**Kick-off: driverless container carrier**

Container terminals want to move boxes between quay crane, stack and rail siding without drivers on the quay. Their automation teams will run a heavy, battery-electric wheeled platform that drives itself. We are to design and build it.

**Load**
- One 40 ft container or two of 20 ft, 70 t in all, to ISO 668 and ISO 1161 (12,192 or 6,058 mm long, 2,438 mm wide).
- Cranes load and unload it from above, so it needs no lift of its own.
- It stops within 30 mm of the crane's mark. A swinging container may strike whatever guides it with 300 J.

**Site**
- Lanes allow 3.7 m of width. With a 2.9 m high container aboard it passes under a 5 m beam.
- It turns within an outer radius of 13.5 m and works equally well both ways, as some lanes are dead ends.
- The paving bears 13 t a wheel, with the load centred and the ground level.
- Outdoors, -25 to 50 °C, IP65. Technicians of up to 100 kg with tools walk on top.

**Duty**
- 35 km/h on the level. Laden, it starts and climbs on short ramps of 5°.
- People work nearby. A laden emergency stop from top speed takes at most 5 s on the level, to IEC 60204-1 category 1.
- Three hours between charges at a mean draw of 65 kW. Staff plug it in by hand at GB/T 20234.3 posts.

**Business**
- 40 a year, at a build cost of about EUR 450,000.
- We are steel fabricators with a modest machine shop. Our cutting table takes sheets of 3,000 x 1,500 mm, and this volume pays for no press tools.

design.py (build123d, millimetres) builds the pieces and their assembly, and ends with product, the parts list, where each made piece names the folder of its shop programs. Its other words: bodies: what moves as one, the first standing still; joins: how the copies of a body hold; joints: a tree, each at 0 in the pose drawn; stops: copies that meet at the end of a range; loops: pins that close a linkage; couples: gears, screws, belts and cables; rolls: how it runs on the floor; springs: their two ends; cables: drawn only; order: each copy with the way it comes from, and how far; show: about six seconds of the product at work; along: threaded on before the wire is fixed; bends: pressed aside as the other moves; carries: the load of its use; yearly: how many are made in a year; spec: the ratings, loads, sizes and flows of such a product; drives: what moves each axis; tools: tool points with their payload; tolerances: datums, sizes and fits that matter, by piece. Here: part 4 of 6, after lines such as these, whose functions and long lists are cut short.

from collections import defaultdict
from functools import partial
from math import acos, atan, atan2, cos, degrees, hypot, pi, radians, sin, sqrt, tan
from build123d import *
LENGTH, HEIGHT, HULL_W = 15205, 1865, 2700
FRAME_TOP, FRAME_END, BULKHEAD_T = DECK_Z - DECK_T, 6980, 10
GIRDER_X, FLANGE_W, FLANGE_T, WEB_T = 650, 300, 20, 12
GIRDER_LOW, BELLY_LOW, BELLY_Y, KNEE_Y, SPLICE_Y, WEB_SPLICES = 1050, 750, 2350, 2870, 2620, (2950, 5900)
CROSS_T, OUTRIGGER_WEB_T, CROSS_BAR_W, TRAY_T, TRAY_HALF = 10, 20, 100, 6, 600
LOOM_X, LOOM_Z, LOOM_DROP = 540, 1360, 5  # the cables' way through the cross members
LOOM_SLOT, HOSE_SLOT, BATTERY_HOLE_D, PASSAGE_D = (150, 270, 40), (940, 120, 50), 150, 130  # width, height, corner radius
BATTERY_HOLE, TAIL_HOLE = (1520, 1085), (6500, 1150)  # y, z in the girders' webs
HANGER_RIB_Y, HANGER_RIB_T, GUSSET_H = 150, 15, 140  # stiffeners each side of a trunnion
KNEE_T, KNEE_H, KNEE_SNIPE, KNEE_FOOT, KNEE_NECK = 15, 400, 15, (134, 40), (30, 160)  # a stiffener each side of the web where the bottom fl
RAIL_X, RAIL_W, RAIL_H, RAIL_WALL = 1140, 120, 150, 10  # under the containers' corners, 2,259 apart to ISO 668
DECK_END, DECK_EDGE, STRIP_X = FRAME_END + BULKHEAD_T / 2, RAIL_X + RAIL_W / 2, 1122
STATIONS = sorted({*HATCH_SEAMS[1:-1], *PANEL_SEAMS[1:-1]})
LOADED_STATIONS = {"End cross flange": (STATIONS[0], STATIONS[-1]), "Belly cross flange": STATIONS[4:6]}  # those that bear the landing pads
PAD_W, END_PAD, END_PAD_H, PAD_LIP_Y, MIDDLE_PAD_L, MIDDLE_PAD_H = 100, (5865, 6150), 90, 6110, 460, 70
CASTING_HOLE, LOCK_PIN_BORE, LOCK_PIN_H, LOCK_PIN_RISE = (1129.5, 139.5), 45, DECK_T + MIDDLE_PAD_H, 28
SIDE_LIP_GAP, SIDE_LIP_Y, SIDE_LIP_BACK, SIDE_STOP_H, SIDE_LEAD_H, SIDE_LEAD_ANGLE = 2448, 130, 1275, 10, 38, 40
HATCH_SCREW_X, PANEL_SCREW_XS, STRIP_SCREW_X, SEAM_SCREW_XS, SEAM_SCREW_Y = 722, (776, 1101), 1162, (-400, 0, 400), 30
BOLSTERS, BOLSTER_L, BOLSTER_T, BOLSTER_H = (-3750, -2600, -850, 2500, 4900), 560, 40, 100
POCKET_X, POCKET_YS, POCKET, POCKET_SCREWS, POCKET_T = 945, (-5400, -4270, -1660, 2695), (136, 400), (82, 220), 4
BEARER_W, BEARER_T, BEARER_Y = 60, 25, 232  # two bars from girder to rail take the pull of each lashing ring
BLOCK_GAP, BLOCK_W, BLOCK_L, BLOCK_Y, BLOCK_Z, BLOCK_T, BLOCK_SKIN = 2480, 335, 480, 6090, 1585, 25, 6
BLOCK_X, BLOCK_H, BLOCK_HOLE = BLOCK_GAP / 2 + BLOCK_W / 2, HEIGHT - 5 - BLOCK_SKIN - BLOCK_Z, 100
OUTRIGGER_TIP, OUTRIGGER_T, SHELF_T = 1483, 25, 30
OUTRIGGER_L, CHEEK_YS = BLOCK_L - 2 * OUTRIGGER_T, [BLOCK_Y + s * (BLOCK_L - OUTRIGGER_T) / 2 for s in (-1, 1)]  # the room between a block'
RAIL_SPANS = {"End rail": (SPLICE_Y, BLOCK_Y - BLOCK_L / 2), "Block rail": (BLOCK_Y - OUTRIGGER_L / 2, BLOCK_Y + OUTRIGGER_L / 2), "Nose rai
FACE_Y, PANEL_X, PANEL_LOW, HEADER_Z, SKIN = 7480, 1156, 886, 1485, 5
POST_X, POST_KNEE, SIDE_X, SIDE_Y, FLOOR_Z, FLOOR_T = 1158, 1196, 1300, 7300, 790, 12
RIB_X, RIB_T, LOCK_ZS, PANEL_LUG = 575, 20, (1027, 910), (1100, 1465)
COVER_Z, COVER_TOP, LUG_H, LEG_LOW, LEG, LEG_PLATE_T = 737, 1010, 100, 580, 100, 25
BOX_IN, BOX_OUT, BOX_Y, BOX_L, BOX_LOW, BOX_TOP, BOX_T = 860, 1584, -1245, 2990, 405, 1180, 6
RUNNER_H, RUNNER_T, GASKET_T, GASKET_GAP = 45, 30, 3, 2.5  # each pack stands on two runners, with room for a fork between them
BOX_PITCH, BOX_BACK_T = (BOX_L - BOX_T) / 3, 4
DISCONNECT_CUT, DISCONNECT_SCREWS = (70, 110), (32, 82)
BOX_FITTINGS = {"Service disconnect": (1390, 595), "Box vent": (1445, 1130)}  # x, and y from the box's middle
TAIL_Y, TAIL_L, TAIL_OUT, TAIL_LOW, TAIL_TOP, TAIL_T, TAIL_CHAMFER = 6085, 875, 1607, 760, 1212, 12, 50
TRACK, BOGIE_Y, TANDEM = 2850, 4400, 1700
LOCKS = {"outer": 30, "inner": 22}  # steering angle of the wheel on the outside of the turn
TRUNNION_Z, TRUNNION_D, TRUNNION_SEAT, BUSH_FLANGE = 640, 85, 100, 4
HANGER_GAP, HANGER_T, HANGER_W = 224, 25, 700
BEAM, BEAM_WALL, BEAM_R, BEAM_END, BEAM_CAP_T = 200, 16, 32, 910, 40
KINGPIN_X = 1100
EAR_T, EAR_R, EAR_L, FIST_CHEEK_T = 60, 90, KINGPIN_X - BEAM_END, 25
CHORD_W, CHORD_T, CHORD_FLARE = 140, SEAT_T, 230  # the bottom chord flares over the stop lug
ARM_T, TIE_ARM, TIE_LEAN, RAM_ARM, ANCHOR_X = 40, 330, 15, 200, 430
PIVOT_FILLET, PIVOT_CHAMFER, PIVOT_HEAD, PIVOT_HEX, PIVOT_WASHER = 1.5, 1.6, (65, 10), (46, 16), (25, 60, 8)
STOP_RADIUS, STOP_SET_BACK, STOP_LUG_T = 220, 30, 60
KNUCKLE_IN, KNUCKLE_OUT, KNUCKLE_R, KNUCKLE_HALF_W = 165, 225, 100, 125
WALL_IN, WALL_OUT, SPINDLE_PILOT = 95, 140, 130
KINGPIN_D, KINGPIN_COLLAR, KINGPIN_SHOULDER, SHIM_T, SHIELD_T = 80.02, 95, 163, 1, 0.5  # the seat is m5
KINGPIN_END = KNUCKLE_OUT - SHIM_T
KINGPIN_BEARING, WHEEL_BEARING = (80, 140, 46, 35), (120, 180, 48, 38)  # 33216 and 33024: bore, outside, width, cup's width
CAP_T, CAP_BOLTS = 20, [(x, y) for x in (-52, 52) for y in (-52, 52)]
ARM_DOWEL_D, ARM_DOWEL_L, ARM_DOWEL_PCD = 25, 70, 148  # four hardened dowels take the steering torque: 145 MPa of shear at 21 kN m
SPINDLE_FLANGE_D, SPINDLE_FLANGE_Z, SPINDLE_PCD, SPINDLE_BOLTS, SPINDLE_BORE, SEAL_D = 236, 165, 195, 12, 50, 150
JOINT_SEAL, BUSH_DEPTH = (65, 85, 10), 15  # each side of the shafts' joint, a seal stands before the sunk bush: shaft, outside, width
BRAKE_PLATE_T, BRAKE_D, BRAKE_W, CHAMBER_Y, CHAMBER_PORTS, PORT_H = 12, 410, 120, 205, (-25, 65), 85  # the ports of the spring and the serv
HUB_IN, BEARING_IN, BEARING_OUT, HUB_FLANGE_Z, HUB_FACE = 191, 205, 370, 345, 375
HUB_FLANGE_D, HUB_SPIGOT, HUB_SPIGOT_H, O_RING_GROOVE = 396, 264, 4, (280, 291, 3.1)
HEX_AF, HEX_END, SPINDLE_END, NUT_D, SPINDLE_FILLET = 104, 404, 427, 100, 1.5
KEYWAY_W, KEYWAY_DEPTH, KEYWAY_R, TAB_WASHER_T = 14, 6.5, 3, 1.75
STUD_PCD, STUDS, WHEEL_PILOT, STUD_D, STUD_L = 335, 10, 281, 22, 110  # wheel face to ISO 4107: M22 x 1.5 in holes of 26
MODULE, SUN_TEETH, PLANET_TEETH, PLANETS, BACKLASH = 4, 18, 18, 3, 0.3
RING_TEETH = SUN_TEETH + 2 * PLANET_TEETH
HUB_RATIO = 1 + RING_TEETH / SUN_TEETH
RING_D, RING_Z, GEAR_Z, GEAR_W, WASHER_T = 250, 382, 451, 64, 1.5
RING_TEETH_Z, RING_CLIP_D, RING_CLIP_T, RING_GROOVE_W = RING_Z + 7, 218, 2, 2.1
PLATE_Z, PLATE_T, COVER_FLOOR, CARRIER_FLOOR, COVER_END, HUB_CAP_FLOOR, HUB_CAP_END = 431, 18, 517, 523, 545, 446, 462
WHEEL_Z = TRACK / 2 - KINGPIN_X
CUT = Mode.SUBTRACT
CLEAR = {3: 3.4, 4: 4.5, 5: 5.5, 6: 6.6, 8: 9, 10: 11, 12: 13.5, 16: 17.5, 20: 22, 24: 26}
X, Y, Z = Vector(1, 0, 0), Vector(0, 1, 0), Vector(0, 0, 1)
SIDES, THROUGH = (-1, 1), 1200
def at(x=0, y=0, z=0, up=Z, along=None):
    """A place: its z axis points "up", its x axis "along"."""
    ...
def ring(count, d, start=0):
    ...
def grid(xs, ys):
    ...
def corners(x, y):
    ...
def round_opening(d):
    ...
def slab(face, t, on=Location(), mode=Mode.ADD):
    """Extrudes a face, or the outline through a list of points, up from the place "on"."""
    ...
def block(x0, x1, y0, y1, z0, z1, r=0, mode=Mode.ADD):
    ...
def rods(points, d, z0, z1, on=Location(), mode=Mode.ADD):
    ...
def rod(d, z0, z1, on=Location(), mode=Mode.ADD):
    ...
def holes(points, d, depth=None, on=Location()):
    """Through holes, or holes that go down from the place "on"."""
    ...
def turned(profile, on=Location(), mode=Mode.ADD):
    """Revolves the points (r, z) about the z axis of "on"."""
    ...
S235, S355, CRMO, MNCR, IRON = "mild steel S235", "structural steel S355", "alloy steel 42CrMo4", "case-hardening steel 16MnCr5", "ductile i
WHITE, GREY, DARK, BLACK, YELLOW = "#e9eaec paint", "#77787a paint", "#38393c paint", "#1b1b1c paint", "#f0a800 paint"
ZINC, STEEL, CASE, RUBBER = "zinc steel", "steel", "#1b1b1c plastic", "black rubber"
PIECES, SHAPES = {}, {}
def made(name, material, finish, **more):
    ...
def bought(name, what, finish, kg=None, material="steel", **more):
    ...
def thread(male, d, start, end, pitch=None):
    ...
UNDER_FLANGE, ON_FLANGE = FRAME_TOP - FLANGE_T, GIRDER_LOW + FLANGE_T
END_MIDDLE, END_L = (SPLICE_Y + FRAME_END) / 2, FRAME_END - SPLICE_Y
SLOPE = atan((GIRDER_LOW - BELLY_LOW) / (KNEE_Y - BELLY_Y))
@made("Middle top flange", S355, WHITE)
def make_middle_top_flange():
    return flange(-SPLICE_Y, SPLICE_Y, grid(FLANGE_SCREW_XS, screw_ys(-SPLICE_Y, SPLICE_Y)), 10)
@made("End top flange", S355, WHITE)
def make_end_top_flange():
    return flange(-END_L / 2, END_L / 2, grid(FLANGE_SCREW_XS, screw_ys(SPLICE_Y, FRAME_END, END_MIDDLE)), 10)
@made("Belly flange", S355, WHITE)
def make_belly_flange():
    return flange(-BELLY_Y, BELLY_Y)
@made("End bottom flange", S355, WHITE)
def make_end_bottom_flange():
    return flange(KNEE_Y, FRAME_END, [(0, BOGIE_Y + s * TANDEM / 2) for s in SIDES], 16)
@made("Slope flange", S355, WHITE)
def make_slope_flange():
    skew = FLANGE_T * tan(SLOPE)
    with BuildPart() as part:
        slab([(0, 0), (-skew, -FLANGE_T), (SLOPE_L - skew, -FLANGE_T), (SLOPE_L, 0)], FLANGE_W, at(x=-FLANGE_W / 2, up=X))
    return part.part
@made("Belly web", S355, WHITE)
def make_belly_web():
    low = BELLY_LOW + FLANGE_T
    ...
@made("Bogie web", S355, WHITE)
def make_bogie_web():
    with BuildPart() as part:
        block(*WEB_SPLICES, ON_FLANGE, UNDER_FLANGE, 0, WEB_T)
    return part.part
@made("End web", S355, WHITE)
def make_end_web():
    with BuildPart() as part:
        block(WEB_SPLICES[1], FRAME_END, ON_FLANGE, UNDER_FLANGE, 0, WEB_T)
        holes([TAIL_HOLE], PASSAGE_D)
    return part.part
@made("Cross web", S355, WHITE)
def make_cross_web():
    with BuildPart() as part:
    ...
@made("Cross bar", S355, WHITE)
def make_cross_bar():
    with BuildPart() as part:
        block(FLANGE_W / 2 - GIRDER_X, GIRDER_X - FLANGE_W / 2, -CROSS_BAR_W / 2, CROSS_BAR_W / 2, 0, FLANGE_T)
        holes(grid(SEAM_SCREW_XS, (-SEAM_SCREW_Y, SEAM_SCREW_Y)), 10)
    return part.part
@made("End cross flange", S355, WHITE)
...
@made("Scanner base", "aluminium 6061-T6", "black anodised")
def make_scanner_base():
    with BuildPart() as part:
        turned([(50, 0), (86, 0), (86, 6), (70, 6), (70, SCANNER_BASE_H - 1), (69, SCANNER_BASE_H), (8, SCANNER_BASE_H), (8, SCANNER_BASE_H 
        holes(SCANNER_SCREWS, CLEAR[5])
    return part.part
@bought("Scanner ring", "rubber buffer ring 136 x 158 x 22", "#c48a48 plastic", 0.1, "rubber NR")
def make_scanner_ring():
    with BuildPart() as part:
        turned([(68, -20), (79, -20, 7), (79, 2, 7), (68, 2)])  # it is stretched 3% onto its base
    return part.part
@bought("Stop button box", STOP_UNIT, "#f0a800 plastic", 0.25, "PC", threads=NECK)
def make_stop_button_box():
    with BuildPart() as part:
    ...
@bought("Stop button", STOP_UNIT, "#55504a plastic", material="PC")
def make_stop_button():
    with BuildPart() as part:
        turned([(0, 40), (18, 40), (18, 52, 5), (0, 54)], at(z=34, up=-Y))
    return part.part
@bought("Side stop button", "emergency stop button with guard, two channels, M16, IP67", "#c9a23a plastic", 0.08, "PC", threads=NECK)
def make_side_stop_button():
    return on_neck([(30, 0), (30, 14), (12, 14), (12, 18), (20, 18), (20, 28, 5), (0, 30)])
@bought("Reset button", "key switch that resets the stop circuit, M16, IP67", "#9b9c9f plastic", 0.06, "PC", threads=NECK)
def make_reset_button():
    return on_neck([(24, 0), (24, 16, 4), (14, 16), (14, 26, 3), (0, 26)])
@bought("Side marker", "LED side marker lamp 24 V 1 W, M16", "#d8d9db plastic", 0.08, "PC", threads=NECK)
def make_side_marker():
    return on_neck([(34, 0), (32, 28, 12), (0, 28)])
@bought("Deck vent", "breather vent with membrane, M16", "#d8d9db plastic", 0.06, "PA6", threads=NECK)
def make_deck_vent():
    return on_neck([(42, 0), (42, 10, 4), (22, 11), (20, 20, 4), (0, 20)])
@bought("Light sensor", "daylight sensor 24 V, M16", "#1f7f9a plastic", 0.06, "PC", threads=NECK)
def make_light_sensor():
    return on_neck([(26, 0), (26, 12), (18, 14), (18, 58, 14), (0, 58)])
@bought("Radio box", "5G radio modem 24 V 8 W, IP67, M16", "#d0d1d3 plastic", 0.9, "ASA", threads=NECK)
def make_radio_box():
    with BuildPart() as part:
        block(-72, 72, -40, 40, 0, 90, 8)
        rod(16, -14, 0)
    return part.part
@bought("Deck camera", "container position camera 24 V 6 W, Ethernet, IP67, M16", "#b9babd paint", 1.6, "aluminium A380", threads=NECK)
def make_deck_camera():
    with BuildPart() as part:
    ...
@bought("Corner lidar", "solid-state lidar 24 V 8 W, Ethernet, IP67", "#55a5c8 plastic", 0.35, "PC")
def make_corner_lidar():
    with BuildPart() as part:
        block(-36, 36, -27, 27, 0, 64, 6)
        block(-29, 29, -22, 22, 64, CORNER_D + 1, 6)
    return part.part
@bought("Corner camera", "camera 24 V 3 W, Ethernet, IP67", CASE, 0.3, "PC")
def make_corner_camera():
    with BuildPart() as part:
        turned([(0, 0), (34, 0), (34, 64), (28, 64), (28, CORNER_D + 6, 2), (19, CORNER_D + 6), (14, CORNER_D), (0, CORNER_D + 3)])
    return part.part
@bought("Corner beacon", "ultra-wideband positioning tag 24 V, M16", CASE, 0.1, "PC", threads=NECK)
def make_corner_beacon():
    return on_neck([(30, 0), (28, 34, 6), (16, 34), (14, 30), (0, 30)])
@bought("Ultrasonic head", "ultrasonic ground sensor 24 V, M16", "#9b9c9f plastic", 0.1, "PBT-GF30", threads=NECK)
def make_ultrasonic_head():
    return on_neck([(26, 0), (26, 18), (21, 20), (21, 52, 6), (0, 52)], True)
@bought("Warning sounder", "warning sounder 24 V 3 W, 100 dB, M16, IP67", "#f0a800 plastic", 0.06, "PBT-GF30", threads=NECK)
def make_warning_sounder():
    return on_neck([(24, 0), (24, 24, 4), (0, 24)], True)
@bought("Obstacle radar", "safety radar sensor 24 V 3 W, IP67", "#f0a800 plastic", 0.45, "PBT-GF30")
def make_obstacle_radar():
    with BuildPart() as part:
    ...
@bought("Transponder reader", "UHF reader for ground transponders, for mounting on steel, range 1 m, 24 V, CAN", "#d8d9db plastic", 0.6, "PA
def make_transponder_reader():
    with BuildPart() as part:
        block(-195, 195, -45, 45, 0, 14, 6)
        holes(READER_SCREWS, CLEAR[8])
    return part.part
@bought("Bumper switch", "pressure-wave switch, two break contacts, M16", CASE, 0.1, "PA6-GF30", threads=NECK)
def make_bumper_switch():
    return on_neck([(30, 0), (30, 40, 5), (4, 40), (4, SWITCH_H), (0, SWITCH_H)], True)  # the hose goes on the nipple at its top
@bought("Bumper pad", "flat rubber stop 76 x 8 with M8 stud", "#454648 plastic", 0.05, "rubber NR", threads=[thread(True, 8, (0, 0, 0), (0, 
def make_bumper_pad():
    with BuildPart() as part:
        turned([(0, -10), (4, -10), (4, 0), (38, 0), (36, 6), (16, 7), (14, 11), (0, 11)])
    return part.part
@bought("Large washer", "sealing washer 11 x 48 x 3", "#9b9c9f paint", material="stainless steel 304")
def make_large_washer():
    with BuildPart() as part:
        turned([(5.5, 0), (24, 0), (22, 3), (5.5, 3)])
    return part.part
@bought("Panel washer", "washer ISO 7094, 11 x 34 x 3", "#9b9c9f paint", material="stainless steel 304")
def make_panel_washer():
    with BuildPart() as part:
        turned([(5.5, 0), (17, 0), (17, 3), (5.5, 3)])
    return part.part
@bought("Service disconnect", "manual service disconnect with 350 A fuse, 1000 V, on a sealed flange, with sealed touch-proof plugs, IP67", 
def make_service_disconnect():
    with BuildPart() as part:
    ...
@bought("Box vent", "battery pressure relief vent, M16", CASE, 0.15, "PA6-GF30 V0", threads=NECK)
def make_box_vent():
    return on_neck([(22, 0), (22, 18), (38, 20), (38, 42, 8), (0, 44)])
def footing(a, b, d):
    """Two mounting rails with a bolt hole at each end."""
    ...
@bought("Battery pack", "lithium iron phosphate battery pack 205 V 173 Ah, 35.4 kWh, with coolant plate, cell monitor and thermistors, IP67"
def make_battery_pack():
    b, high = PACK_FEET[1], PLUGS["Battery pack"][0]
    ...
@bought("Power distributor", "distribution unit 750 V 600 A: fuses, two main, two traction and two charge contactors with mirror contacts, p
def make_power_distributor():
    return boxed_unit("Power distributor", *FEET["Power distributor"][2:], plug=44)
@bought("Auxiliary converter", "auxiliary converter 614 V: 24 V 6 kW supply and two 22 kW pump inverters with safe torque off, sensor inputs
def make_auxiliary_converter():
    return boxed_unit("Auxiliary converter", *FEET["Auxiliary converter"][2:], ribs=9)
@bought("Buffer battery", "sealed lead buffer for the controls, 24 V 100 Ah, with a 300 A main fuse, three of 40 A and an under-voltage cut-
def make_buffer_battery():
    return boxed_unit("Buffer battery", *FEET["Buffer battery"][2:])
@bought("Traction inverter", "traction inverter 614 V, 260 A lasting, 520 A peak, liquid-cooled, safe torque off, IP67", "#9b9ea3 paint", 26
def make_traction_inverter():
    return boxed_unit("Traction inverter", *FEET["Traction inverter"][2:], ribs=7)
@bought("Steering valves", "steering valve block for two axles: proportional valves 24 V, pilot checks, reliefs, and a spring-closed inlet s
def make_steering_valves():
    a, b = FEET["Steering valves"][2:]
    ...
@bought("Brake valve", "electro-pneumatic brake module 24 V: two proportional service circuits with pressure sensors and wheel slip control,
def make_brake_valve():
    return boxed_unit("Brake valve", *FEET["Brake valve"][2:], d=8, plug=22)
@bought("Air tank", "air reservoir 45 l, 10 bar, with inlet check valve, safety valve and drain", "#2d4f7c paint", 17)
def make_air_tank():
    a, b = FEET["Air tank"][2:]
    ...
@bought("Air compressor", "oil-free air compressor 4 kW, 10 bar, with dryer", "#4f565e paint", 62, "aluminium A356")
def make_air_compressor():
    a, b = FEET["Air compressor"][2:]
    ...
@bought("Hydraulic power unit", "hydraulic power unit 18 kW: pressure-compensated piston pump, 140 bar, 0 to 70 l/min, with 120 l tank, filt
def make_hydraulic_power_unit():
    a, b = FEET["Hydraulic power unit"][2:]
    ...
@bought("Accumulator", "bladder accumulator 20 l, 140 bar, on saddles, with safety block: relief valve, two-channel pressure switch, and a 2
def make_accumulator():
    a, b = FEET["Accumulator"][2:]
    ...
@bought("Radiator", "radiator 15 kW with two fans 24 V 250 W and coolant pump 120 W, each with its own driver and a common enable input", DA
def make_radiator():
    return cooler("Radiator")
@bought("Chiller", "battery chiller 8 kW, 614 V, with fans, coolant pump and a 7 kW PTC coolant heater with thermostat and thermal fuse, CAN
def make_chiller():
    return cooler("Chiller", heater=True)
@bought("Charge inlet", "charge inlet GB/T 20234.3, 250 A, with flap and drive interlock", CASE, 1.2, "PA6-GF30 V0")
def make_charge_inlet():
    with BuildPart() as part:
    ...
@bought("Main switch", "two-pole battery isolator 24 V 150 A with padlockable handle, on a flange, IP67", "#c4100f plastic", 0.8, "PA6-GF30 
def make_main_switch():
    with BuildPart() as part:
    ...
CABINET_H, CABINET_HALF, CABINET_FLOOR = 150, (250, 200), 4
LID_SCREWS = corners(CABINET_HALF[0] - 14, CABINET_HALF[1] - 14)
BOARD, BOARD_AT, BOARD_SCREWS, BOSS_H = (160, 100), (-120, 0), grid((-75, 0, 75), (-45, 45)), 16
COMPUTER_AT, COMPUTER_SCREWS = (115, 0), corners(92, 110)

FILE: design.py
SPREADER_HALF, SPREADER_HOLE = (112, 130), 15  # a plate, bedded in thermal paste, leads the driving computer's heat into the cabinet's floor and the tray
GLAND_Z, GLAND_XS = 95, [30 * k for k in range(-7, 8)]
BOARD_PLUG_Y, BOARD_INPUTS, BOARD_OUTPUTS = 42, (-66, -51, -34, 16, 52), (-64, -49, -34, -19, 19, 34, 49, 64)
STRIP_Y, STRIP_Z, STRIP_W, STRIP_SCREWS = 152, 66, 44, (GLAND_XS[0] - 22, GLAND_XS[-1] + 22)  # a terminal strip lies behind each row of glands
STRIP_POSTS = grid(STRIP_SCREWS, (-STRIP_Y, STRIP_Y))
CABINET = "sealed cabinet 500 x 400 x 150 with gasket, vent and cable glands, IP66"
CABINET_THREADS = [thread(False, 6, (x, y, CABINET_H), (x, y, CABINET_H - 14)) for x, y in LID_SCREWS] + [thread(False, 6, (x, y, STRIP_Z), (x, y, STRIP_Z - 14)) for x, y in STRIP_POSTS]
CABINET_THREADS += [thread(False, d, (u + x, v + y, BOSS_H), (u + x, v + y, BOSS_H - 11)) for d, (u, v), points in ((3, BOARD_AT, BOARD_SCREWS), (6, COMPUTER_AT, COMPUTER_SCREWS)) for x, y in points]


@bought("Control cabinet", CABINET, "#c9cacc paint", 7, "aluminium A380", threads=CABINET_THREADS)
def make_control_cabinet():
    (w, l), (a, b) = CABINET_HALF, FEET["Control cabinet"][2:]
    with BuildPart() as part:
        block(-w, w, -l, l, 0, CABINET_H, 14)
        footing(a, b, 8)
        block(4 - w, w - 4, 4 - l, l - 4, CABINET_FLOOR, CABINET_H, 10, CUT)
        rods(LID_SCREWS, 22, CABINET_FLOOR, CABINET_H)
        holes(LID_SCREWS, 6, 14, at(z=CABINET_H))
        for d, (u, v), points in ((3, BOARD_AT, BOARD_SCREWS), (6, COMPUTER_AT, COMPUTER_SCREWS)):
            rods(points, 2.4 * d, CABINET_FLOOR, BOSS_H, Pos(u, v))
            holes(points, d, 11, at(u, v, BOSS_H))
        rods(STRIP_POSTS, 15, CABINET_FLOOR, STRIP_Z)
        holes(STRIP_POSTS, 6, 14, at(z=STRIP_Z))
        for s in SIDES:
            rods(grid(GLAND_XS, [-s * GLAND_Z]), 24, l, l + 22, at(up=s * Y))
        holes(grid(GLAND_XS, [GLAND_Z]), 13, on=at(up=-Y))
    return part.part


@bought("Cabinet lid", "lid with gasket for a cabinet 500 x 400", "#c9cacc paint", 2.2, "aluminium A380")
def make_cabinet_lid():
    w, l = CABINET_HALF
    with BuildPart() as part:
        block(-w, w, -l, l, 0, 4, 14)
        holes(LID_SCREWS, CLEAR[6])
    return part.part


DIN_RAIL = (35, 27, 7.5)  # EN 60715 top-hat rail: over the flanges, over the web, height


@bought("Terminal rail", "DIN rail 35 x 7.5", ZINC)
def make_terminal_rail():
    (over, web, high), (left, right) = DIN_RAIL, STRIP_SCREWS
    with BuildPart() as part:
        block(left - 9, right + 9, -web / 2, web / 2, 0, high)
        block(left - 9, right + 9, -over / 2, over / 2, high - 1, high)
        block(left - 9, right + 9, 1 - web / 2, web / 2 - 1, 1, high, mode=CUT)
        holes(grid(STRIP_SCREWS, [0]), CLEAR[6])
    return part.part


@bought("Terminal strip", "70 spring clip terminals and fuse terminals and a force-guided relay between two end clamps, 24 V", "#9a9b9d plastic", 0.7, "PA6")
def make_terminal_strip():
    (over, _, high), (left, right) = DIN_RAIL, STRIP_SCREWS
    with BuildPart() as part:
        block(left + 12, right - 12, -STRIP_W / 2, STRIP_W / 2, high - 4, 50)
        block(left, right, -over / 2, over / 2, high - 1, high, mode=CUT)
        block(left, right, 1.5 - over / 2, over / 2 - 1.5, 0, high, mode=CUT)
    return part.part


def make_computer():
    with BuildPart() as part:
        block(-104, 104, -122, 122, 0, 3, 5)
        block(-80, 80, -110, 110, 3, 100, 6)
        for k in range(8):
            block(20 * k - 73, 20 * k - 67, -110, 110, 100, 118)
        holes(COMPUTER_SCREWS, CLEAR[6])
    return part.part


bought("Driving computer", "fanless driving computer 24 V 90 W with Ethernet switch, GNSS and inertial unit", DARK, 4.5, "aluminium 6063-T6")(make_computer)
bought("Safety controller", "safety controller PL e, 24 V 25 W, with gyro-stabilised two-channel slope sensor, pulsed two-channel inputs, safe speed and angle monitor, delayed force-guided relay outputs, monitored reset and Ethernet switch", YELLOW, 3.5, "aluminium 6063-T6")(make_computer)


@made("Heat spreader", "aluminium 6061-T6", "aluminium")
def make_heat_spreader():
    w, l = SPREADER_HALF
    with BuildPart() as part:  # it drops over the computer's four bosses, and is as high as they are
        block(-w, w, -l, l, 0, BOSS_H - CABINET_FLOOR, 10)
        holes(COMPUTER_SCREWS, SPREADER_HOLE)
    return part.part


@made("Control board", "FR4", "green plastic")
def make_control_board():
    with BuildPart() as part:
        block(-BOARD[0] / 2, BOARD[0] / 2, -BOARD[1] / 2, BOARD[1] / 2, 0, 1.6, 3)
        holes(BOARD_SCREWS, 3.2)
    return part.part


# ---------------------------------------------------------------- standard parts
HEX_HEAD = {6: (10, 4), 8: (13, 5.3), 10: (16, 6.4), 12: (18, 7.5), 16: (24, 10), 20: (30, 12.5), 24: (36, 15)}  # across flats, height
BUTTON_HEAD = {6: (10.5, 3.3, 4), 8: (14, 4.4, 5), 10: (17.5, 5.5, 6)}  # diameter, height, key
CAP_HEAD = {3: (5.5, 2.5), 4: (7, 3), 5: (8.5, 4), 6: (10, 5), 8: (13, 6), 10: (16, 8)}  # diameter, key
NUT_HEIGHT = {"ISO4032 M8": 6.8, "ISO4032 M24": 21.5, "ISO4035 M20": 10, "ISO7040 M24": 21.5}
WELD_NUT = {8: (13, 10, 22.5, 1.5), 12: (18, 17, 30.5, 2.5)}  # ISO 21670: across flats, height, the flange and its thickness


def hexagon(flats, z0, z1, mode=Mode.ADD):
    slab(ring(6, flats / cos(pi / 6)), z1 - z0, Pos(0, 0, z0), mode)


def make_standard(name):
    """A screw, nut, pin or O-ring from its catalogue name."""
    kind, size = name.split()
    d, length = (*map(int, size.lstrip("M").split("x")), 0)[:2]
    with BuildPart() as part:
        if kind in ("ISO4017", "ISO7380", "ISO4762", "ISO10642", "ISO4026"):
            rod(d, -length, 0)
        if kind == "ISO4017":
            hexagon(HEX_HEAD[d][0], 0, HEX_HEAD[d][1])
        elif kind == "ISO7380":
            across, high, key = BUTTON_HEAD[d]
            turned([(0, 0), (across / 2, 0), (across / 2, 0.15 * high), (0.38 * across, 0.7 * high), (0.22 * across, high), (0, high)])
            hexagon(key, 0.4 * high, high, CUT)
        elif kind == "ISO4762":
            rod(CAP_HEAD[d][0], 0, d)
            hexagon(CAP_HEAD[d][1], d / 2, d, CUT)
        elif kind == "ISO10642":
            turned([(0, -0.62 * d), (d / 2, -0.62 * d), (1.12 * d, 0), (0, 0)])
            hexagon(2 * d / 3, -d / 3, 0, CUT)
        elif kind == "ISO4026":
            hexagon(d / 2, -d / 3, 0, CUT)
        elif name in NUT_HEIGHT:
            hexagon(HEX_HEAD[d][0], 0, NUT_HEIGHT[name])
            if kind == "ISO7040":
                rod(1.4 * d, NUT_HEIGHT[name], 1.2 * d)
            holes([(0, 0)], d)
        elif kind == "ISO2338":
            turned([(0, 0), (0.4 * d, 0), (d / 2, d / 10), (d / 2, length - d / 10), (0.4 * d, length), (0, length)])
        elif kind == "ORING":
            Torus((d + length) / 2, length / 2)
    return part.part


def make_weld_nut(d):
    flats, high, flange, t = WELD_NUT[d]
    with BuildPart() as part:
        rod(flange, 0, t)
        hexagon(flats, t, high)
        holes([(0, 0)], d)
    return part.part


for d, (_, high, *_) in WELD_NUT.items():
    bought(f"Weld nut M{d}", f"hexagon weld nut with flange ISO 21670 M{d}", STEEL, material=S235, threads=[thread(False, d, (0, 0, 0), (0, 0, high))])(partial(make_weld_nut, d))


def make_edge_trim(w, h, r, t):
    """A strip of U section as it lies round an opening in a plate of thickness t."""
    with BuildPart() as part:
        for grow, z0, z1, mode in ((8, -2, 0, Mode.ADD), (0, 0, t, Mode.ADD), (8, t, t + 2, Mode.ADD), (-2, -2, t + 2, CUT)):
            if w == 2 * r:
                rod(w + 2 * grow, z0, z1, mode=mode)
            else:
                block(-w / 2 - grow, w / 2 + grow, -h / 2 - grow, h / 2 + grow, z0, z1, r + grow, mode)
    return part.part


for name, hole, t in (("Loom", LOOM_SLOT, CROSS_T), ("Hose", HOSE_SLOT, TRAY_T), ("Web", round_opening(BATTERY_HOLE_D), WEB_T),
                      ("Tail", round_opening(PASSAGE_D), WEB_T), ("Divider", round_opening(PASSAGE_D), BOX_T)):
    bought(f"{name} grommet", f"grommet strip for {t} mm plate, cut to length", RUBBER, material="rubber EPDM")(partial(make_edge_trim, *hole, t))

# Steel screws are of class 10.9
STANDARD = {
    "Cap bolt, thread lock": "ISO4017 M20x60", "Arm bolt, thread lock": "ISO4017 M20x80", "Flange bolt, thread lock": "ISO4017 M24x80", "Stop screw": "ISO4017 M20x100",
    "Stop nut": "ISO4035 M20", "Dowel": "ISO2338 20x50", "Spindle bolt, thread lock": "ISO4017 M20x70", "Motor bolt, thread lock": "ISO4017 M16x45",
    "Centre bolt, thread lock": "ISO4017 M16x270", "Clamp bolt, thread lock": "ISO4017 M24x140", "U-bolt nut, thread lock": "ISO4032 M24",
    "Axle dowel": "ISO2338 20x100", "Hose clamp bolt, thread lock": "ISO4017 M8x60", "Pivot nut": "ISO7040 M24", "Hub O-ring": "ORING 280x4",
    "Oil plug, thread sealant": "ISO4026 M16x16", "Lifting plug, thread sealant": "ISO4026 M12x20", "Hub cover screw, thread lock": "ISO10642 M10x35",
    "Small screw": "ISO4762 M6x12", "Mount bolt, thread lock": "ISO4017 M8x16", "Unit bolt, thread lock": "ISO4017 M12x30", "Board screw, thread lock": "ISO4762 M3x8",
    "Cover screw, thread lock": "ISO7380 M8x12", "Block screw, thread lock": "ISO7380 M8x16", "Reader screw": "ISO7380 M8x25",
    "Tail screw, thread lock": "ISO7380 M6x12", "Panel screw, thread lock": "ISO7380 M10x20",
    "Deck screw, thread lock": "ISO7380 M10x20", "Housing screw": "ISO4762 M6x25", "Block bolt, thread lock": "ISO4017 M20x55",
    "Bracket bolt, thread lock": "ISO4017 M8x180", "Bumper bolt, thread lock": "ISO4017 M12x25", "Tray bolt, thread lock": "ISO4017 M8x25",
    "Inlet bolt, thread lock": "ISO4017 M8x25", "Scanner screw, thread lock": "ISO4762 M5x12", "Flush bolt": "ISO10642 M8x25", "Fitting bolt": "ISO4017 M8x25",
    "Fitting nut, thread lock": "ISO4032 M8", "Kingpin bolt, thread lock": "ISO4017 M16x40", "Sensor bolt, thread lock": "ISO4017 M8x130",
}
BARE = ("ISO2338", "ORING")  # screws, nuts and washers are zinc-coated for the weather

PIECES.update({name: {"bought": size, **({} if size.startswith(BARE) else {"finish": ZINC})} for name, size in STANDARD.items()})


# ---------------------------------------------------------------- placing, joining and the order of assembly
PLACES, BODIES, JOINS = defaultdict(list), defaultdict(list, frame=[]), []
JOINTS, LOOPS, COUPLES, STOPS, DRIVES, WHEELS, SPRINGS, BENDS, CABLES, ORDER = [], [], [], [], [], [], [], [], [], []
ENDS = {"near": Location(), "far": Rot(0, 0, 180)}


def spot(place, x=0, y=0, z=0):
    return [round(v, 3) for v in (place * Pos(x, y, z)).position]


def heading(place, way):
    return [round(v, 6) for v in (place * Pos(way)).position - place.position]


def copy_of(name, place, body="frame"):
    PLACES[name].append(place)
    BODIES[body].append(f"{name}-{len(PLACES[name])}")
    return BODIES[body][-1]


def put(steps, name, places, way=Z, travel=300, body="frame"):
    """Places copies of a piece, and brings each in along "way", which is given in the piece's own axes."""
    by_way, copies = defaultdict(list), []
    for place in places if isinstance(places, list) else [places]:
        copies.append(copy_of(name, place, body))
        by_way[tuple(heading(place, way))].append(copies[-1])
    steps += [{"put": names, "from": list(way), "travel": travel} for way, names in by_way.items()]
    return copies if isinstance(places, list) else copies[0]


def put_unit(steps, parts, place, way=Z, travel=300):
    """The parts of one bought unit, {piece: body}, go in together."""
    copies = [copy_of(name, place, body) for name, body in parts.items()]
    steps.append({"put": copies, "from": heading(place, way), "travel": travel})
    return copies


def put_group(steps, name, inner, way, travel):
    """Builds the steps "inner" aside and brings them in as one; a single piece comes in by itself."""
    alone = len(inner) == 1
    steps += [{"group": name, "steps": inner}] * (not alone) + [{"put": inner[0]["put"] if alone else ["@" + name], "from": list(way), "travel": travel}]


def screw(steps, name, place, points, z=0, body="frame"):
    """Screws, or nuts, that bear on the plane z of a place."""
    length = STANDARD[name].partition("x")[2]
    return put(steps, name, [place * Pos(x, y, z) for x, y in points], Z, int(length or 40) + 5, body)


def thread_in(name, place, points, z, *moves):
    """Screws that reach their holes by a way of several moves, given from the holes outward."""
    for x, y in points:
        ORDER.append({"put": [copy_of(name, place * Pos(x, y, z))], "path": [heading(place, move) for move in moves]})


def join(how, first, *others):
    JOINS.extend([first, other, how] for other in others)


def weld(first, *others):
    """MAG fillet and butt welds."""
    join("weld", first, *others)


def weld_nuts(steps, plate, d, underside, points):
    weld(plate, *put(steps, f"Weld nut M{d}", [underside * Pos(x, y) * Rot(180, 0, 0) for x, y in points], Z, 20))


def hinge(name, on, moves, place, axis=Z, **more):
    JOINTS.append({"name": name, "type": "hinge", "on": on, "moves": moves, "at": spot(place), "axis": heading(place, axis), **more})
    return name


# ---------------------------------------------------------------- layout: the welded frame
FLIP, OVER = Rot(180, 0, 0), Rot(0, 180, 0)


def flat(side, z, t, y=0, x=0):
    """A flat piece that is drawn on the right; on the left it lies turned over."""
    return Pos(side * x, y, z) * (Location() if side > 0 else Pos(0, 0, t) * OVER)


def across(side, y, t):
    """An upright plate that is drawn in x and z on the right, with its middle plane at y."""
    return at(y=y + side * t / 2, up=-side * Y, along=side * X)


def lengthwise(x, way, t, y=0):
    """An upright plate that is drawn in y and z, running toward "way", with its middle plane at x."""
    return at(x=x - way * t / 2, y=y, up=way * X, along=way * Y)


def girder(side):
    """Bottom flanges, webs, top flanges and spring hangers; gives the steps, and its copies by the length that they cover."""
    steps, x, spans = [], side * GIRDER_X, {"web": [], "top": [], "low": []}
    belly = put(steps, "Belly flange", Pos(x, 0, BELLY_LOW))
    spans["low"].append((-BELLY_Y, BELLY_Y, belly))
    first = []
    for way in SIDES:
        turn = Pos(x, 0, 0) * Rot(0, 0, 90 - 90 * way)
        slope = put(steps, "Slope flange", turn * Pos(0, BELLY_Y, BELLY_LOW + FLANGE_T) * Rot(degrees(SLOPE), 0, 0), Y, 50)
        low = put(steps, "End bottom flange", turn * Pos(0, 0, GIRDER_LOW), Y, 50)
        weld(slope, belly, low)
        webs = [put(steps, name, lengthwise(x, way, WEB_T), Y, 50) for name in ("Belly web", "Bogie web", "End web")]
        weld(webs[0], belly, slope, webs[1], *first)
        weld(low, *webs[1:])
        weld(*webs[1:])
        first, ends = webs[:1], (0, *WEB_SPLICES, FRAME_END)
        spans["web"] += [(*sorted((way * a, way * b)), web) for a, b, web in zip(ends, ends[1:], webs)]
        spans["low"].append((*sorted((way * KNEE_Y, way * FRAME_END)), low))
        weld(low, *put(steps, "Spring hanger", [lengthwise(x + s * (HANGER_GAP + HANGER_T) / 2, 1, HANGER_T, way * BOGIE_Y) * Pos(0, TRUNNION_Z) for s in SIDES], -Y, 50))
        spans[way] = BODIES["frame"][-1 if side < 0 else -2]
        spans["outer", way] = BODIES["frame"][-2 if side < 0 else -1]
    for name, y, half in (("Middle top flange", 0, SPLICE_Y), ("End top flange", -END_MIDDLE, END_L / 2), ("End top flange", END_MIDDLE, END_L / 2)):
        top = put(steps, name, flat(side, UNDER_FLANGE, FLANGE_T, y, GIRDER_X), side * Z, 50)
        weld(top, *[web for a, b, web in spans["web"] if min(b, y + half) - max(a, y - half) > 500], *[copy for _, _, copy in spans["top"][:1]])
        spans["top"].append((y - half, y + half, top))
    for way, s in corners(1, 1):
        y = way * BOGIE_Y + s * HANGER_RIB_Y
        web, low = under(spans["web"], y), under(spans["low"], y)
        weld(put(steps, "Hanger rib", across(side, y, HANGER_RIB_T), X, 250), web, low, under(spans["top"], y), spans["outer", way])
        weld(put(steps, "Hanger gusset", across(side, y, HANGER_RIB_T), -X, 150), web, low)
    for way, s in corners(1, 1):
        y = way * (KNEE_Y + KNEE_T / 2)
        stiffener = put(steps, "Knee stiffener", Pos(x + s * WEB_T / 2, 0, ON_FLANGE) * across(s, y, KNEE_T), X, 150)
        weld(stiffener, under(spans["web"], y), under(spans["low"], y))
    return steps, spans


def bay(side, x, y, z):
    """Where a unit stands on the floor of a side box, with its x outward."""
    return Pos(side * x, y, z + BOX_T) * Rot(0, 0, 90 - 90 * side)


def equip(steps, floor, place, half, bonded):
    """The nuts for a unit's feet and for its earth bolt."""
    weld_nuts(steps, floor, 12, place * Pos(0, 0, -BOX_T), corners(*half))
    weld_nuts(steps, floor, 8, place * Pos(0, 0, -BOX_T), [(half[0], half[1] + EARTH_STEP)] * bonded)


def on_box(side, name):
    x, y = BOX_FITTINGS[name]
    return Pos(side * x, BOX_Y + y, BOX_TOP)


def under(spans, y):
    return next(copy for a, b, copy in spans if a <= y <= b)


FRAME, GIRDERS, RAILS = [], {}, {}
CHIN = Pos(0, INNER_Y, PANEL_LOW) * Rot(-CHIN_ANGLE, 0, 0) * Pos(0, 0, -SKIN)
PORTS = {s: at(s * BOX_HOLE[0], BOX_Y + BOX_L / 2, BOX_HOLE[1], Y) for s in SIDES}  # in the battery boxes' far walls: the main switch, and the charge inlet
steps, GIRDERS[-1] = girder(-1)
put_group(FRAME, "left girder", steps, -X, 300)
cross_webs = put(FRAME, "Cross web", [across(1, y, CROSS_T) for y in STATIONS], X, 300)
BAR_YS = STATIONS + [s * (DECK_END - 2 * SEAM_SCREW_Y) for s in SIDES]  # the last two carry the end hatches' edges
cross_bars = put(FRAME, "Cross bar", [Pos(0, y, UNDER_FLANGE) for y in BAR_YS], Z, 50)
cross_flanges = {y: put(FRAME, name, Pos(0, y, GIRDER_LOW), X, 300) for name, ys in LOADED_STATIONS.items() for y in ys}
ties = put(FRAME, "Hanger tie", [at(-HANGER_IN, way * BOGIE_Y, GIRDER_LOW - 110, X) for way in SIDES], Z, 50)
TRAYS = [(name, end * Pos(0, 0, ON_FLANGE), spot(end, y=y)[1]) for end in ENDS.values() for name, y in (("Cabinet tray", -6400), ("Drive tray", -5300), ("Tank tray", -4100))]
TRAYS += [(name, Pos(0, 0, BELLY_LOW + FLANGE_T), 0) for name in ("Power tray", "Pump tray")]
trays = []
for name, place, y in TRAYS:
    steps = []
    trays.append((put(steps, name, place), y))
    for d, points in TRAY_BOLTS[name].items():
        weld_nuts(steps, trays[-1][0], d, place, points)
    put_group(FRAME, f"tray {len(trays)}", steps, Z, 50)
steps, GIRDERS[1] = girder(1)
put_group(FRAME, "right girder", steps, X, 300)
for web, bar in zip(cross_webs, cross_bars):
    weld(web, bar)
for y, bar in cross_flanges.items():
    weld(bar, cross_webs[STATIONS.index(y)], *[under(spans["low" if abs(y) > KNEE_Y else "web"], y) for spans in GIRDERS.values()])
for side, spans in GIRDERS.items():
    for y, web in zip(STATIONS, cross_webs):
        weld(web, under(spans["web"], y))
    for y, bar in zip(BAR_YS, cross_bars):
        weld(bar, under(spans["top"], y))
    for way, tie in zip(SIDES, ties):
        weld(tie, spans[way])
    for tray_copy, y in trays:
        weld(tray_copy, under(spans["low"], y))
    outriggers = put(FRAME, "Outrigger web", [across(side, y, OUTRIGGER_WEB_T) for y in STATIONS[1:-1]], X, 300)
    cheeks = {way: put(FRAME, "Outrigger cheek", [across(side, way * y, OUTRIGGER_T) for y in CHEEK_YS], X, 300) for way in SIDES}
    RAILS[side] = []
    for name, y0, y1 in [("Middle rail", -SPLICE_Y, SPLICE_Y)] + [(name, *sorted((way * a, way * b))) for way in SIDES for name, (a, b) in RAIL_SPANS.items()]:
        RAILS[side].append((y0, y1, put(FRAME, name, at(side * RAIL_X, y1 if side > 0 else y0, FRAME_TOP - RAIL_H / 2, -side * Y, side * X), Y, 200)))
    weld(under(RAILS[side], 0), *[under(RAILS[side], way * BOGIE_Y) for way in SIDES])
    for y, web in zip(STATIONS[1:-1], outriggers):
        weld(web, under(spans["web"], y), under(spans["top"], y), under(RAILS[side], y))
    for way in SIDES:
        for y, cheek in zip(CHEEK_YS, cheeks[way]):
            weld(cheek, *[under(spans[kind], way * y) for kind in ("web", "top", "low")], *[under(RAILS[side], way * y + s * OUTRIGGER_T) for s in SIDES])
    for y, s in grid(POCKET_YS, SIDES):
        bearer = put(FRAME, "Pocket bearer", Pos(0, y + s * BEARER_Y, FRAME_TOP - BEARER_T) * Rot(0, 0, 90 - 90 * s) * flat(side * s, 0, BEARER_T), side * s * Z, 50)
        weld(bearer, under(spans["top"], y + s * BEARER_Y), under(RAILS[side], y + s * BEARER_Y))
    for way in SIDES:
        weld(under(RAILS[side], way * BLOCK_Y), put(FRAME, "End landing pad", Pos(0, 0, FRAME_TOP) * lengthwise(side * RAIL_X, way, PAD_W), Y, 50))
    pad = put(FRAME, "Middle landing pad", Pos(0, 0, FRAME_TOP) * lengthwise(side * CASTING_HOLE[0], side, PAD_W), Y, 50)
    lips = put(FRAME, "Pad lip", [across(side, s * SIDE_LIP_Y, PAD_W) for s in SIDES], X, 50)
    weld(under(RAILS[side], 0), pad, *lips)
    weld(pad, *lips)
    for y in BOLSTERS:
        weld(under(RAILS[side], y), put(FRAME, "Bolster pad", Pos(side * DECK_EDGE, y, FRAME_TOP - BOLSTER_H) * Rot(0, 0, 90 - 90 * side), X, 50))
    for way in SIDES:
        strap = put(FRAME, "Outrigger strap", across(side, way * BLOCK_Y, OUTRIGGER_L), Y, 200)
        shelf = put(FRAME, "Outrigger shelf", flat(side, SHELF_Z, SHELF_T, way * BLOCK_Y, BLOCK_X), side * Z, 50)
        for cheek in cheeks[way]:
            weld(cheek, shelf, strap)

    # The battery box
    steps, walls = [], []
    floor_copy = put(steps, "Box floor", flat(side, BOX_LOW, BOX_T, BOX_Y))
    for y in BOX_BAYS:
        place = bay(side, PACK_X, BOX_Y + y, BOX_LOW)
        weld(floor_copy, *put(steps, "Pack runner", [place * across(1, s * PACK_FEET[1], RUNNER_T) for s in SIDES], Y, 50))
        weld(floor_copy, put(steps, "Earth lug", place * at(PACK_FRONT - 20, EARTH_LUG_Y, 0, X), Y, 50))
    back = put(steps, "Box back", lengthwise(side * (BOX_IN + BOX_BACK_T / 2), 1, BOX_BACK_T, BOX_Y), Y, 50)
    for k in range(4):
        walls.append(put(steps, "Box divider" if k else "Box end", across(side, BOX_Y + (k - 1.5) * BOX_PITCH, BOX_T), Y, 50))
    weld_nuts(steps, walls[-1], 8, PORTS[side] * Pos(0, 0, -BOX_T), corners(*INLET_SCREWS))
    inner = []
    top = put(inner, "Box top", flat(side, BOX_UNDER, BOX_TOP - BOX_UNDER, BOX_Y))
    weld_nuts(inner, top, 8, on_box(side, "Service disconnect") * Pos(0, 0, BOX_UNDER - BOX_TOP), corners(*DISCONNECT_SCREWS))
    put_group(steps, f"box top {(3 + side) // 2}", inner, Z, 50)
    front = put(steps, "Box frame", lengthwise(side * (BOX_OUT - BOX_T / 2), 1, BOX_T, BOX_Y), side * Z, 50)
    for wall in walls:
        weld(wall, floor_copy, back, top)
    weld(back, floor_copy, top)
    weld(front, floor_copy, top, walls[0], walls[-1])
    hanger_ys = [BOX_Y + k * BOX_PITCH for k in (-1.05, -0.5, 0.5, 1.48)]
    hangers = put(FRAME, "Box hanger", [across(side, y, CROSS_T) for y in hanger_ys], X, 250)
    put_group(FRAME, f"battery box {(3 + side) // 2}", steps, side * X, 500)
    for y, hanger in zip(hanger_ys, hangers):
        weld(hanger, back, under(spans["web"], y))

    # The tail box
    walls = put(FRAME, "Tail wall", [across(side, TAIL_Y + y, TAIL_T) for y in (TAIL_T / 2, TAIL_L - TAIL_T / 2)], X, 700)
    steps = []
    floor_copy = put(steps, "Tail floor", flat(side, TAIL_LOW, BOX_T, TAIL_Y + TAIL_L / 2))
    equip(steps, floor_copy, bay(side, TAIL_UNIT_X, TAIL_Y + TAIL_L / 2, TAIL_LOW), TAIL_FEET, side > 0)
    put_group(FRAME, f"tail floor {(3 + side) // 2}", steps, -Z, 50)
    weld(floor_copy, *walls)
    weld(put(FRAME, "Tail bar", Pos(side * TAIL_TOP_SCREWS[1], TAIL_Y, TAIL_TOP), Z, 50), *walls)
    weld(under(spans["web"], TAIL_Y), *walls)

for end_name, end in ENDS.items():
    steps, y = [], spot(end, y=-FRAME_END)[1]
    bulkhead = put(steps, "Bulkhead", end * at(y=-FRAME_END, up=-Y))
    floor_copy = put(steps, "Nose floor", end * Pos(0, 0, FLOOR_Z), -Y, 50)
    ribs = put(steps, "Nose rib", [end * lengthwise(s * RIB_X, 1, RIB_T) for s in SIDES], Y, 50)
    chin = put(steps, "Chin", end * CHIN, -Z, 50)
    header = put(steps, "Header", end * at(-PANEL_X, 50 - FACE_Y, (HEADER_Z + FRAME_TOP) / 2, X), Y, 80)
    weld(header, *put(steps, "Panel lug", [end * at(s * PANEL_LUG[0], INNER_Y + 25, PANEL_LUG[1], -Y) for s in SIDES], -Y, 50))
    posts = [put(steps, name, end, s * X - Y, 80) for s, name in ((-1, "Left corner post"), (1, "Right corner post"))]
    top = put(steps, f"{end_name.title()} nose top", Pos(0, 0, FRAME_TOP), Z, 50)
    weld(bulkhead, floor_copy, *ribs, *posts)
    weld(top, header, bulkhead, *posts)
    weld(floor_copy, *posts)
    for rib in ribs:
        weld(rib, floor_copy, chin, header)
    for s, post in zip(SIDES, posts):
        leg_at = end * Pos(s * (HULL_W / 2 - 5 - LEG / 2), 72 - SIDE_Y, LEG_LOW)
        leg = put(steps, "Leg", leg_at, -Z, 50)
        weld(leg, floor_copy, put(steps, "Leg plate", leg_at * Pos(0, 0, -LEG_PLATE_T), -Z, 50))
        cover = put(steps, "Side cover", end * Pos(s * SIDE_X, 15 + COVER_L / 2 - SIDE_Y, COVER_Z) * Rot(0, 0, 90 - 90 * s), X, 80)
        weld(post, cover, put(steps, "Tow lug", end * at(s * (SIDE_X + COVER_D / 2), 10 + LUG_L - SIDE_Y, COVER_TOP, -Y), s * X, 80))
    put_group(FRAME, f"{end_name} nose", steps, heading(end, -Y), 200)
    weld(bulkhead, *[under(spans[kind], y) for spans in GIRDERS.values() for kind in ("web", "top", "low")], *[under(spans, y) for spans in RAILS.values()])
ORDER += FRAME

GROMMETS = {"Loom": [across(1, y, CROSS_T) * Pos(s * LOOM_X, LOOM_Z - LOOM_DROP) for y, s in grid(STATIONS, SIDES)],
            "Hose": [end * Pos(0, HOSE_SLOT_Y, ON_FLANGE) for end in ENDS.values()],
            "Web": [lengthwise(s * GIRDER_X, way, WEB_T) * Pos(*BATTERY_HOLE) for way, s in grid(SIDES, SIDES)],
            "Tail": [lengthwise(s * GIRDER_X, 1, WEB_T) * Pos(*TAIL_HOLE) for s in SIDES],
            "Divider": [across(s, BOX_Y + k * BOX_PITCH / 2, BOX_T) * Pos(*BOX_HOLE) for s, k in grid(SIDES, SIDES)]}
for name, places in GROMMETS.items():
    ORDER.append({"put": [copy_of(f"{name} grommet", place) for place in places], "in_place": "wound"})
ORDER.append({"put": [copy_of("Box seal", lengthwise(s * (BOX_IN + BOX_BACK_T / 2), -1, BOX_BACK_T) * Pos(*BATTERY_HOLE)) for s in SIDES], "in_place": "opened"})
for n, seal in enumerate(ORDER[-1]["put"], 1):
    join("press", f"Box back-{n}", seal)

# ---------------------------------------------------------------- layout: wheel ends, axles and bogies
# Seals, bushes and dowels that are pressed in get their interference from their own tolerance; they are drawn at or near their nominal size
WHEEL_ENDS = []


def inner_lock(outer):
    """How far the tie rod turns the wheel on the inside of the turn, when the other one is at "outer" degrees."""
    x, y = TIE_ARM * sin(radians(outer - TIE_LEAN)) + 2 * KINGPIN_X, TIE_ARM * cos(radians(outer - TIE_LEAN))
    reach = hypot(x, y)
    return degrees(acos((TIE_ARM ** 2 + reach ** 2 - TIE_SPAN ** 2) / (2 * TIE_ARM * reach)) * -1 + pi / 2 - atan2(y, x)) - TIE_LEAN


def stop_screw(lock):
    """The stop screw's axis, from the right kingpin: a point on the lug's face, its direction, square to the arm's edge at this lock, and how far the head stands out."""
    taper = acos((KNUCKLE_R - ARM_EYE_R) / TIE_ARM)
    normal = lambda angle: Vector(-sin(radians(TIE_LEAN + angle) + taper), cos(radians(TIE_LEAN + angle) + taper))
    most, edge = normal(inner_lock(LOCKS["outer"]) + 1), normal(lock + 1)
    lug = most * (KNUCKLE_R + STOP_SET_BACK) + Vector(most.Y, -most.X) * STOP_RADIUS
    return lug, -edge, lug.dot(edge) - KNUCKLE_R


def spindle_nut(steps, w, knuckle):
    put(steps, "Lock washer", w * Pos(0, 0, HEX_END), Z, 150, knuckle)
    put(steps, "Spindle nut", w * Pos(0, 0, HEX_END + TAB_WASHER_T), Z, 150, knuckle)


def planetary(steps, w, name, shaft, axis, leads):
    """Fixed ring, sun on the shaft, and three planets in the cover that drives the wheel."""
    knuckle, wheel, sun_body = f"knuckle {name}", f"wheel {name}", f"sun {name}"
    inner, half_tooth = [], w * Rot(0, 0, 180 / RING_TEETH)
    ring_gear, clips = put(inner, "Ring gear", half_tooth, body=knuckle), [w * Pos(0, 0, z + (RING_GROOVE_W - RING_CLIP_T) / 2) for z in RING_GROOVES]
    join("snap", put(inner, "Ring circlip", clips[1], -Z, 40, knuckle), ring_gear)
    put(inner, "Ring carrier", half_tooth, -Z, 50, knuckle)
    join("snap", put(inner, "Ring circlip", clips[0], -Z, 40, knuckle), ring_gear)
    put_group(steps, f"ring {name}", inner, heading(w, Z), 200)
    spindle_nut(steps, w, knuckle)
    sun = put(steps, "Sun gear", w * Pos(0, 0, GEAR_Z), Z, 100, sun_body)
    join("snap", put(steps, "Sun circlip", w * Pos(0, 0, GEAR_Z + GEAR_W), Z, 20, sun_body), shaft)
    inner, pins = [], [w * Pos(x, y) for x, y in PLANET_SPOTS]
    carrier = put(inner, "Planet carrier", w, body=wheel)
    join("press", carrier, *put(inner, "Planet pin", pins, -Z, 200, wheel))
    sleeves = put(inner, "Carrier sleeve", [w * at(x, y, PLATE_Z + PLATE_T, along=Vector(x, y)) for x, y in POST_SPOTS], -Z, 100, wheel)
    join("press", carrier, *sleeves)
    put(inner, "Thrust washer", [p * Pos(0, 0, COVER_FLOOR - WASHER_T) for p in pins], -Z, 150, wheel)
    put(inner, "Planet needles", pins, -Z, 150, wheel)
    planets = [put(inner, "Planet gear", p * Pos(0, 0, GEAR_Z) * Rot(0, 0, 180 / PLANET_TEETH), -Z, 150, f"planet {name} {n}") for n, p in enumerate(pins, 1)]
    put(inner, "Thrust washer", [p * Pos(0, 0, PLATE_Z + PLATE_T) for p in pins], -Z, 100, wheel)
    join("press", put(inner, "Carrier plate", w, -Z, 100, wheel), *sleeves)
    put(inner, "Carrier screw, thread lock", [w * at(x, y, PLATE_Z, -Z) for x, y in POST_SPOTS], Z, 50, wheel)
    put_group(steps, f"carrier {name}", inner, heading(w, Z), 200)
    hinge(sun_body, knuckle, sun_body, w * Pos(0, 0, WALL_OUT + 10), axis)
    if leads:
        COUPLES.append({"follows": sun_body, "drive": wheel, "ratio": HUB_RATIO, "between": [sun, planets[0]], "planet": True})
    else:
        COUPLES.append({"follows": wheel, "drive": sun_body, "ratio": 1 / HUB_RATIO, "between": [planets[0], sun], "planet": True})
    for n, (pin, planet) in enumerate(zip(pins, planets), 1):
        hinge(f"planet {name} {n}", wheel, f"planet {name} {n}", pin * Pos(0, 0, GEAR_Z + GEAR_W / 2), axis)
        COUPLES.append({"follows": f"planet {name} {n}", "drive": wheel, "ratio": -RING_TEETH / PLANET_TEETH, "between": [planet, ring_gear], "planet": True})


def kingpins(steps, axle, s, name, bogie, ears, driven):
    """The knuckle on side s of an axle, with its bearings, its arm and, if it is driven, its jointed shaft."""
    w, k, knuckle = axle * at(x=s * KINGPIN_X, up=s * X, along=Z), axle * Pos(s * KINGPIN_X, 0, 0), f"knuckle {name}"
    cones, shaft = [], None
    for up, flip, ear in zip((1, -1), (k, k * FLIP), ears):
        join("press", ear, put(steps, "Ear cap", flip * Pos(0, 0, BEAM / 2), Z, 70, bogie))
        put(steps, "Grease nipple", k * Rot(0, 0, 90 - 90 * s) * Rot(90 - 90 * up, 0, 0) * Pos(0, 0, BEAM / 2) * NIPPLE, Z, 20, bogie)
        cone, cup = put_unit(steps, {"Kingpin bearing cone": knuckle, "Kingpin bearing cup": bogie}, flip * Pos(0, 0, KINGPIN_SHOULDER) * FLIP, -Z, 60)
        join("press", ear, cup)
        cones.append(cone)
        put(steps, "Kingpin seal", flip * Pos(0, 0, KINGPIN_SHOULDER), Z, 20, knuckle)
    if driven:
        shafts, sun = f"shafts {name[0]}", f"sun {name}"
        inner, shaft, boot = put_unit(steps, {"Inner shaft": shafts, "Outer shaft": sun, "Joint boot": shafts}, w, Z, 1100)
        BENDS.append([boot, shaft])
        COUPLES.append({"follows": shafts if s < 0 else sun, "drive": sun if s < 0 else shafts, "ratio": 1, "between": [inner, shaft][::-s], "unit": True})
    yoke = put(steps, "Knuckle", w, Z, 650, knuckle)
    for flip, cone in zip((k, k * FLIP), cones):
        join("press", put(steps, "Kingpin", flip, Z, 120, knuckle), cone)
        put(steps, "Kingpin shim", flip * Pos(0, 0, KINGPIN_END), Z, 20, knuckle)
    put(steps, "Kingpin cap", k * Pos(0, 0, KNUCKLE_OUT), Z, 50, knuckle)
    screw(steps, "Cap bolt, thread lock", k, CAP_BOLTS, CAP_TOP, knuckle)
    if s < 0:  # on the other side, the encoder's shaft takes its place
        screw(steps, "Kingpin bolt, thread lock", k, [(0, 0)], CAP_TOP, knuckle)
    join("press", yoke, *put(steps, "Arm dowel", [k * Pos(x, y, -KNUCKLE_OUT - ARM_DOWEL_L / 2) for x, y in ARM_DOWELS], -Z, 40, knuckle))
    put(steps, "Steering arm", k * (Pos(0, 0, ARM_TOP - ARM_T) if s > 0 else Pos(0, 0, ARM_TOP) * Rot(0, 180, 0)), -s * Z, 50, knuckle)
    screw(steps, "Arm bolt, thread lock", k * FLIP, CAP_BOLTS, KNUCKLE_OUT + ARM_T, knuckle)
    return w, shaft


def sealed_bush(steps, housing, mouth, body):
    """A shaft's bush, and the seal before it; the mouth's z points into the housing."""
    join("press", housing, put(steps, "Shaft bush", mouth * Pos(0, 0, BUSH_DEPTH), -Z, 60, body), put(steps, "Joint seal", mouth, -Z, 20, body))


def wheel_end(steps, w, s, name, shaft):
    """Spindle, brake, hub and cover; the drum and the wheel follow on the vehicle."""
    knuckle, wheel, out = f"knuckle {name}", f"wheel {name}", heading(w, Z)
    inner, axis = [], Z if out[0] > 0 else -Z
    spindle = put(inner, "Spindle", w, body=knuckle)
    join("press", spindle, put(inner, "Shaft seal" if shaft else "Spindle cap", w * Pos(0, 0, SEAL_Z), Z, 20, knuckle))
    if shaft:
        sealed_bush(inner, spindle, w * Pos(0, 0, SPINDLE_START), knuckle)
    put_group(steps, f"spindle {name}", inner, out, 400)
    put(steps, "Wheel brake", w * Rot(0, 0, 0 if s > 0 else 180), Z, 600, knuckle)
    screw(steps, "Spindle bolt, thread lock", w, SPINDLE_SPOTS, SPINDLE_FLANGE_Z + BRAKE_PLATE_T, knuckle)
    inner, rings = [], {"Wheel bearing cone": knuckle, "Wheel bearing cup": wheel}
    hub = put(inner, "Hub", w, body=wheel)
    join("press", hub, put_unit(inner, rings, w * Pos(0, 0, BEARING_IN), -Z, 80)[1])
    put(inner, "Bearing spacer", w, Z, 120, knuckle)
    put(inner, "Bearing shim", w * Pos(0, 0, BEARING_OUT - WHEEL_BEARING[2] - SHIM_T), Z, 80, knuckle)
    join("press", hub, put_unit(inner, rings, w * Pos(0, 0, BEARING_OUT) * FLIP, -Z, 80)[1])
    join("press", hub, put(inner, "Hub seal", w * Pos(0, 0, HUB_IN), -Z, 30, wheel))
    join("press", hub, *put(inner, "Wheel stud", [w * Pos(x, y, HUB_FLANGE_Z) for x, y in ring(STUDS, STUD_PCD)], -Z, 120, wheel))
    put(inner, "Hub O-ring", w * Pos(0, 0, HUB_FACE - O_RING_GROOVE[2] / 2), Z, 100, wheel)
    put_group(steps, f"hub {name}", inner, out, 320)
    hinge(wheel, knuckle, wheel, w * Pos(0, 0, WHEEL_Z), axis)
    if shaft:
        planetary(steps, w, name, shaft, axis, s < 0)
    else:
        put(steps, "Nut spacer", w, Z, 100, knuckle)
        spindle_nut(steps, w, knuckle)
        put(steps, "Hub cap", w, Z, 120, wheel)
    screw(steps, "Hub cover screw, thread lock", w, COVER_SCREWS, DRUM_Z, wheel)
    screw(steps, "Oil plug, thread sealant", w, OIL_PLUG, COVER_END if shaft else HUB_CAP_END, wheel)
    WHEEL_ENDS.append((w, wheel))


def chords(steps, beam, place, names, bogie):
    """The top and the bottom chord, welded all along the tube's corners."""
    pair = [put(steps, name, place * Pos(0, 0, z), way, 50, bogie) for name, z, way in zip(names, (BEAM / 2, -BEAM / 2 - CHORD_T), (Z, -Z))]
    weld(beam, *pair)
    return pair


def beam_end(steps, axle, s, beam, pair, bogie, lock, flange=None):
    """What is welded to one half of an axle. Cap, cheeks and ears are welded and milled first, as one fist.

    Tube and chords are bevelled and butt on its flat back, so their tolerance strains nothing; a jig with a dummy kingpin holds it meanwhile.
    """
    side, k, fist, (seat, under_beam) = axle * Rot(0, 0, 90 - 90 * s), axle * Pos(s * KINGPIN_X, 0, 0), [], pair
    end_cap = put(fist, "Arm cap" if flange else "Beam cap", side * at(x=BEAM_END, up=X), body=bogie)
    cheeks = put(fist, "Fist cheek", [side * Pos(KINGPIN_X, 0, 0) * across(1, u * (EAR_R - FIST_CHEEK_T / 2), FIST_CHEEK_T) for u in SIDES], X, 50, bogie)
    ears = put(fist, "Axle ear", [side * Pos(KINGPIN_X, 0, 0) * flip * Pos(0, 0, BEAM / 2) for flip in (Location(), FLIP)], Z, 50, bogie)
    weld(end_cap, *ears, *cheeks)
    for ear in ears:
        weld(ear, *cheeks)
    put_group(steps, f"fist {len(PLACES['Axle ear']) // 2}", fist, heading(side, X), 200)
    weld(under_beam, put(steps, "Anchor plate", axle * Pos(s * ANCHOR_X, 0, ANCHOR_Z), -Z, 50, bogie))
    lug, way, _ = stop_screw(lock)
    way = Vector(s * way.X, way.Y)
    stop = k * at(s * lug.X, lug.Y, ARM_TOP - ARM_T / 2, up=way, along=Z.cross(way))
    weld(under_beam, put(steps, "Stop lug", stop * Pos(0, 0, -STOP_LUG_T), -Y, 50, bogie))
    weld(beam, end_cap)
    for plate, ear in zip(pair, ears):
        weld(plate, ear, *[flange] * bool(flange))
    return end_cap, ears, stop, seat


def pivot(steps, place, body):
    put(steps, "Pivot pin", place, Z, 130, body)
    put(steps, "Pivot washer", place * FLIP * Pos(0, 0, ARM_T), Z, 45, body)
    screw(steps, "Pivot nut", place * FLIP, [(0, 0)], ARM_T + PIVOT_WASHER[2], body)
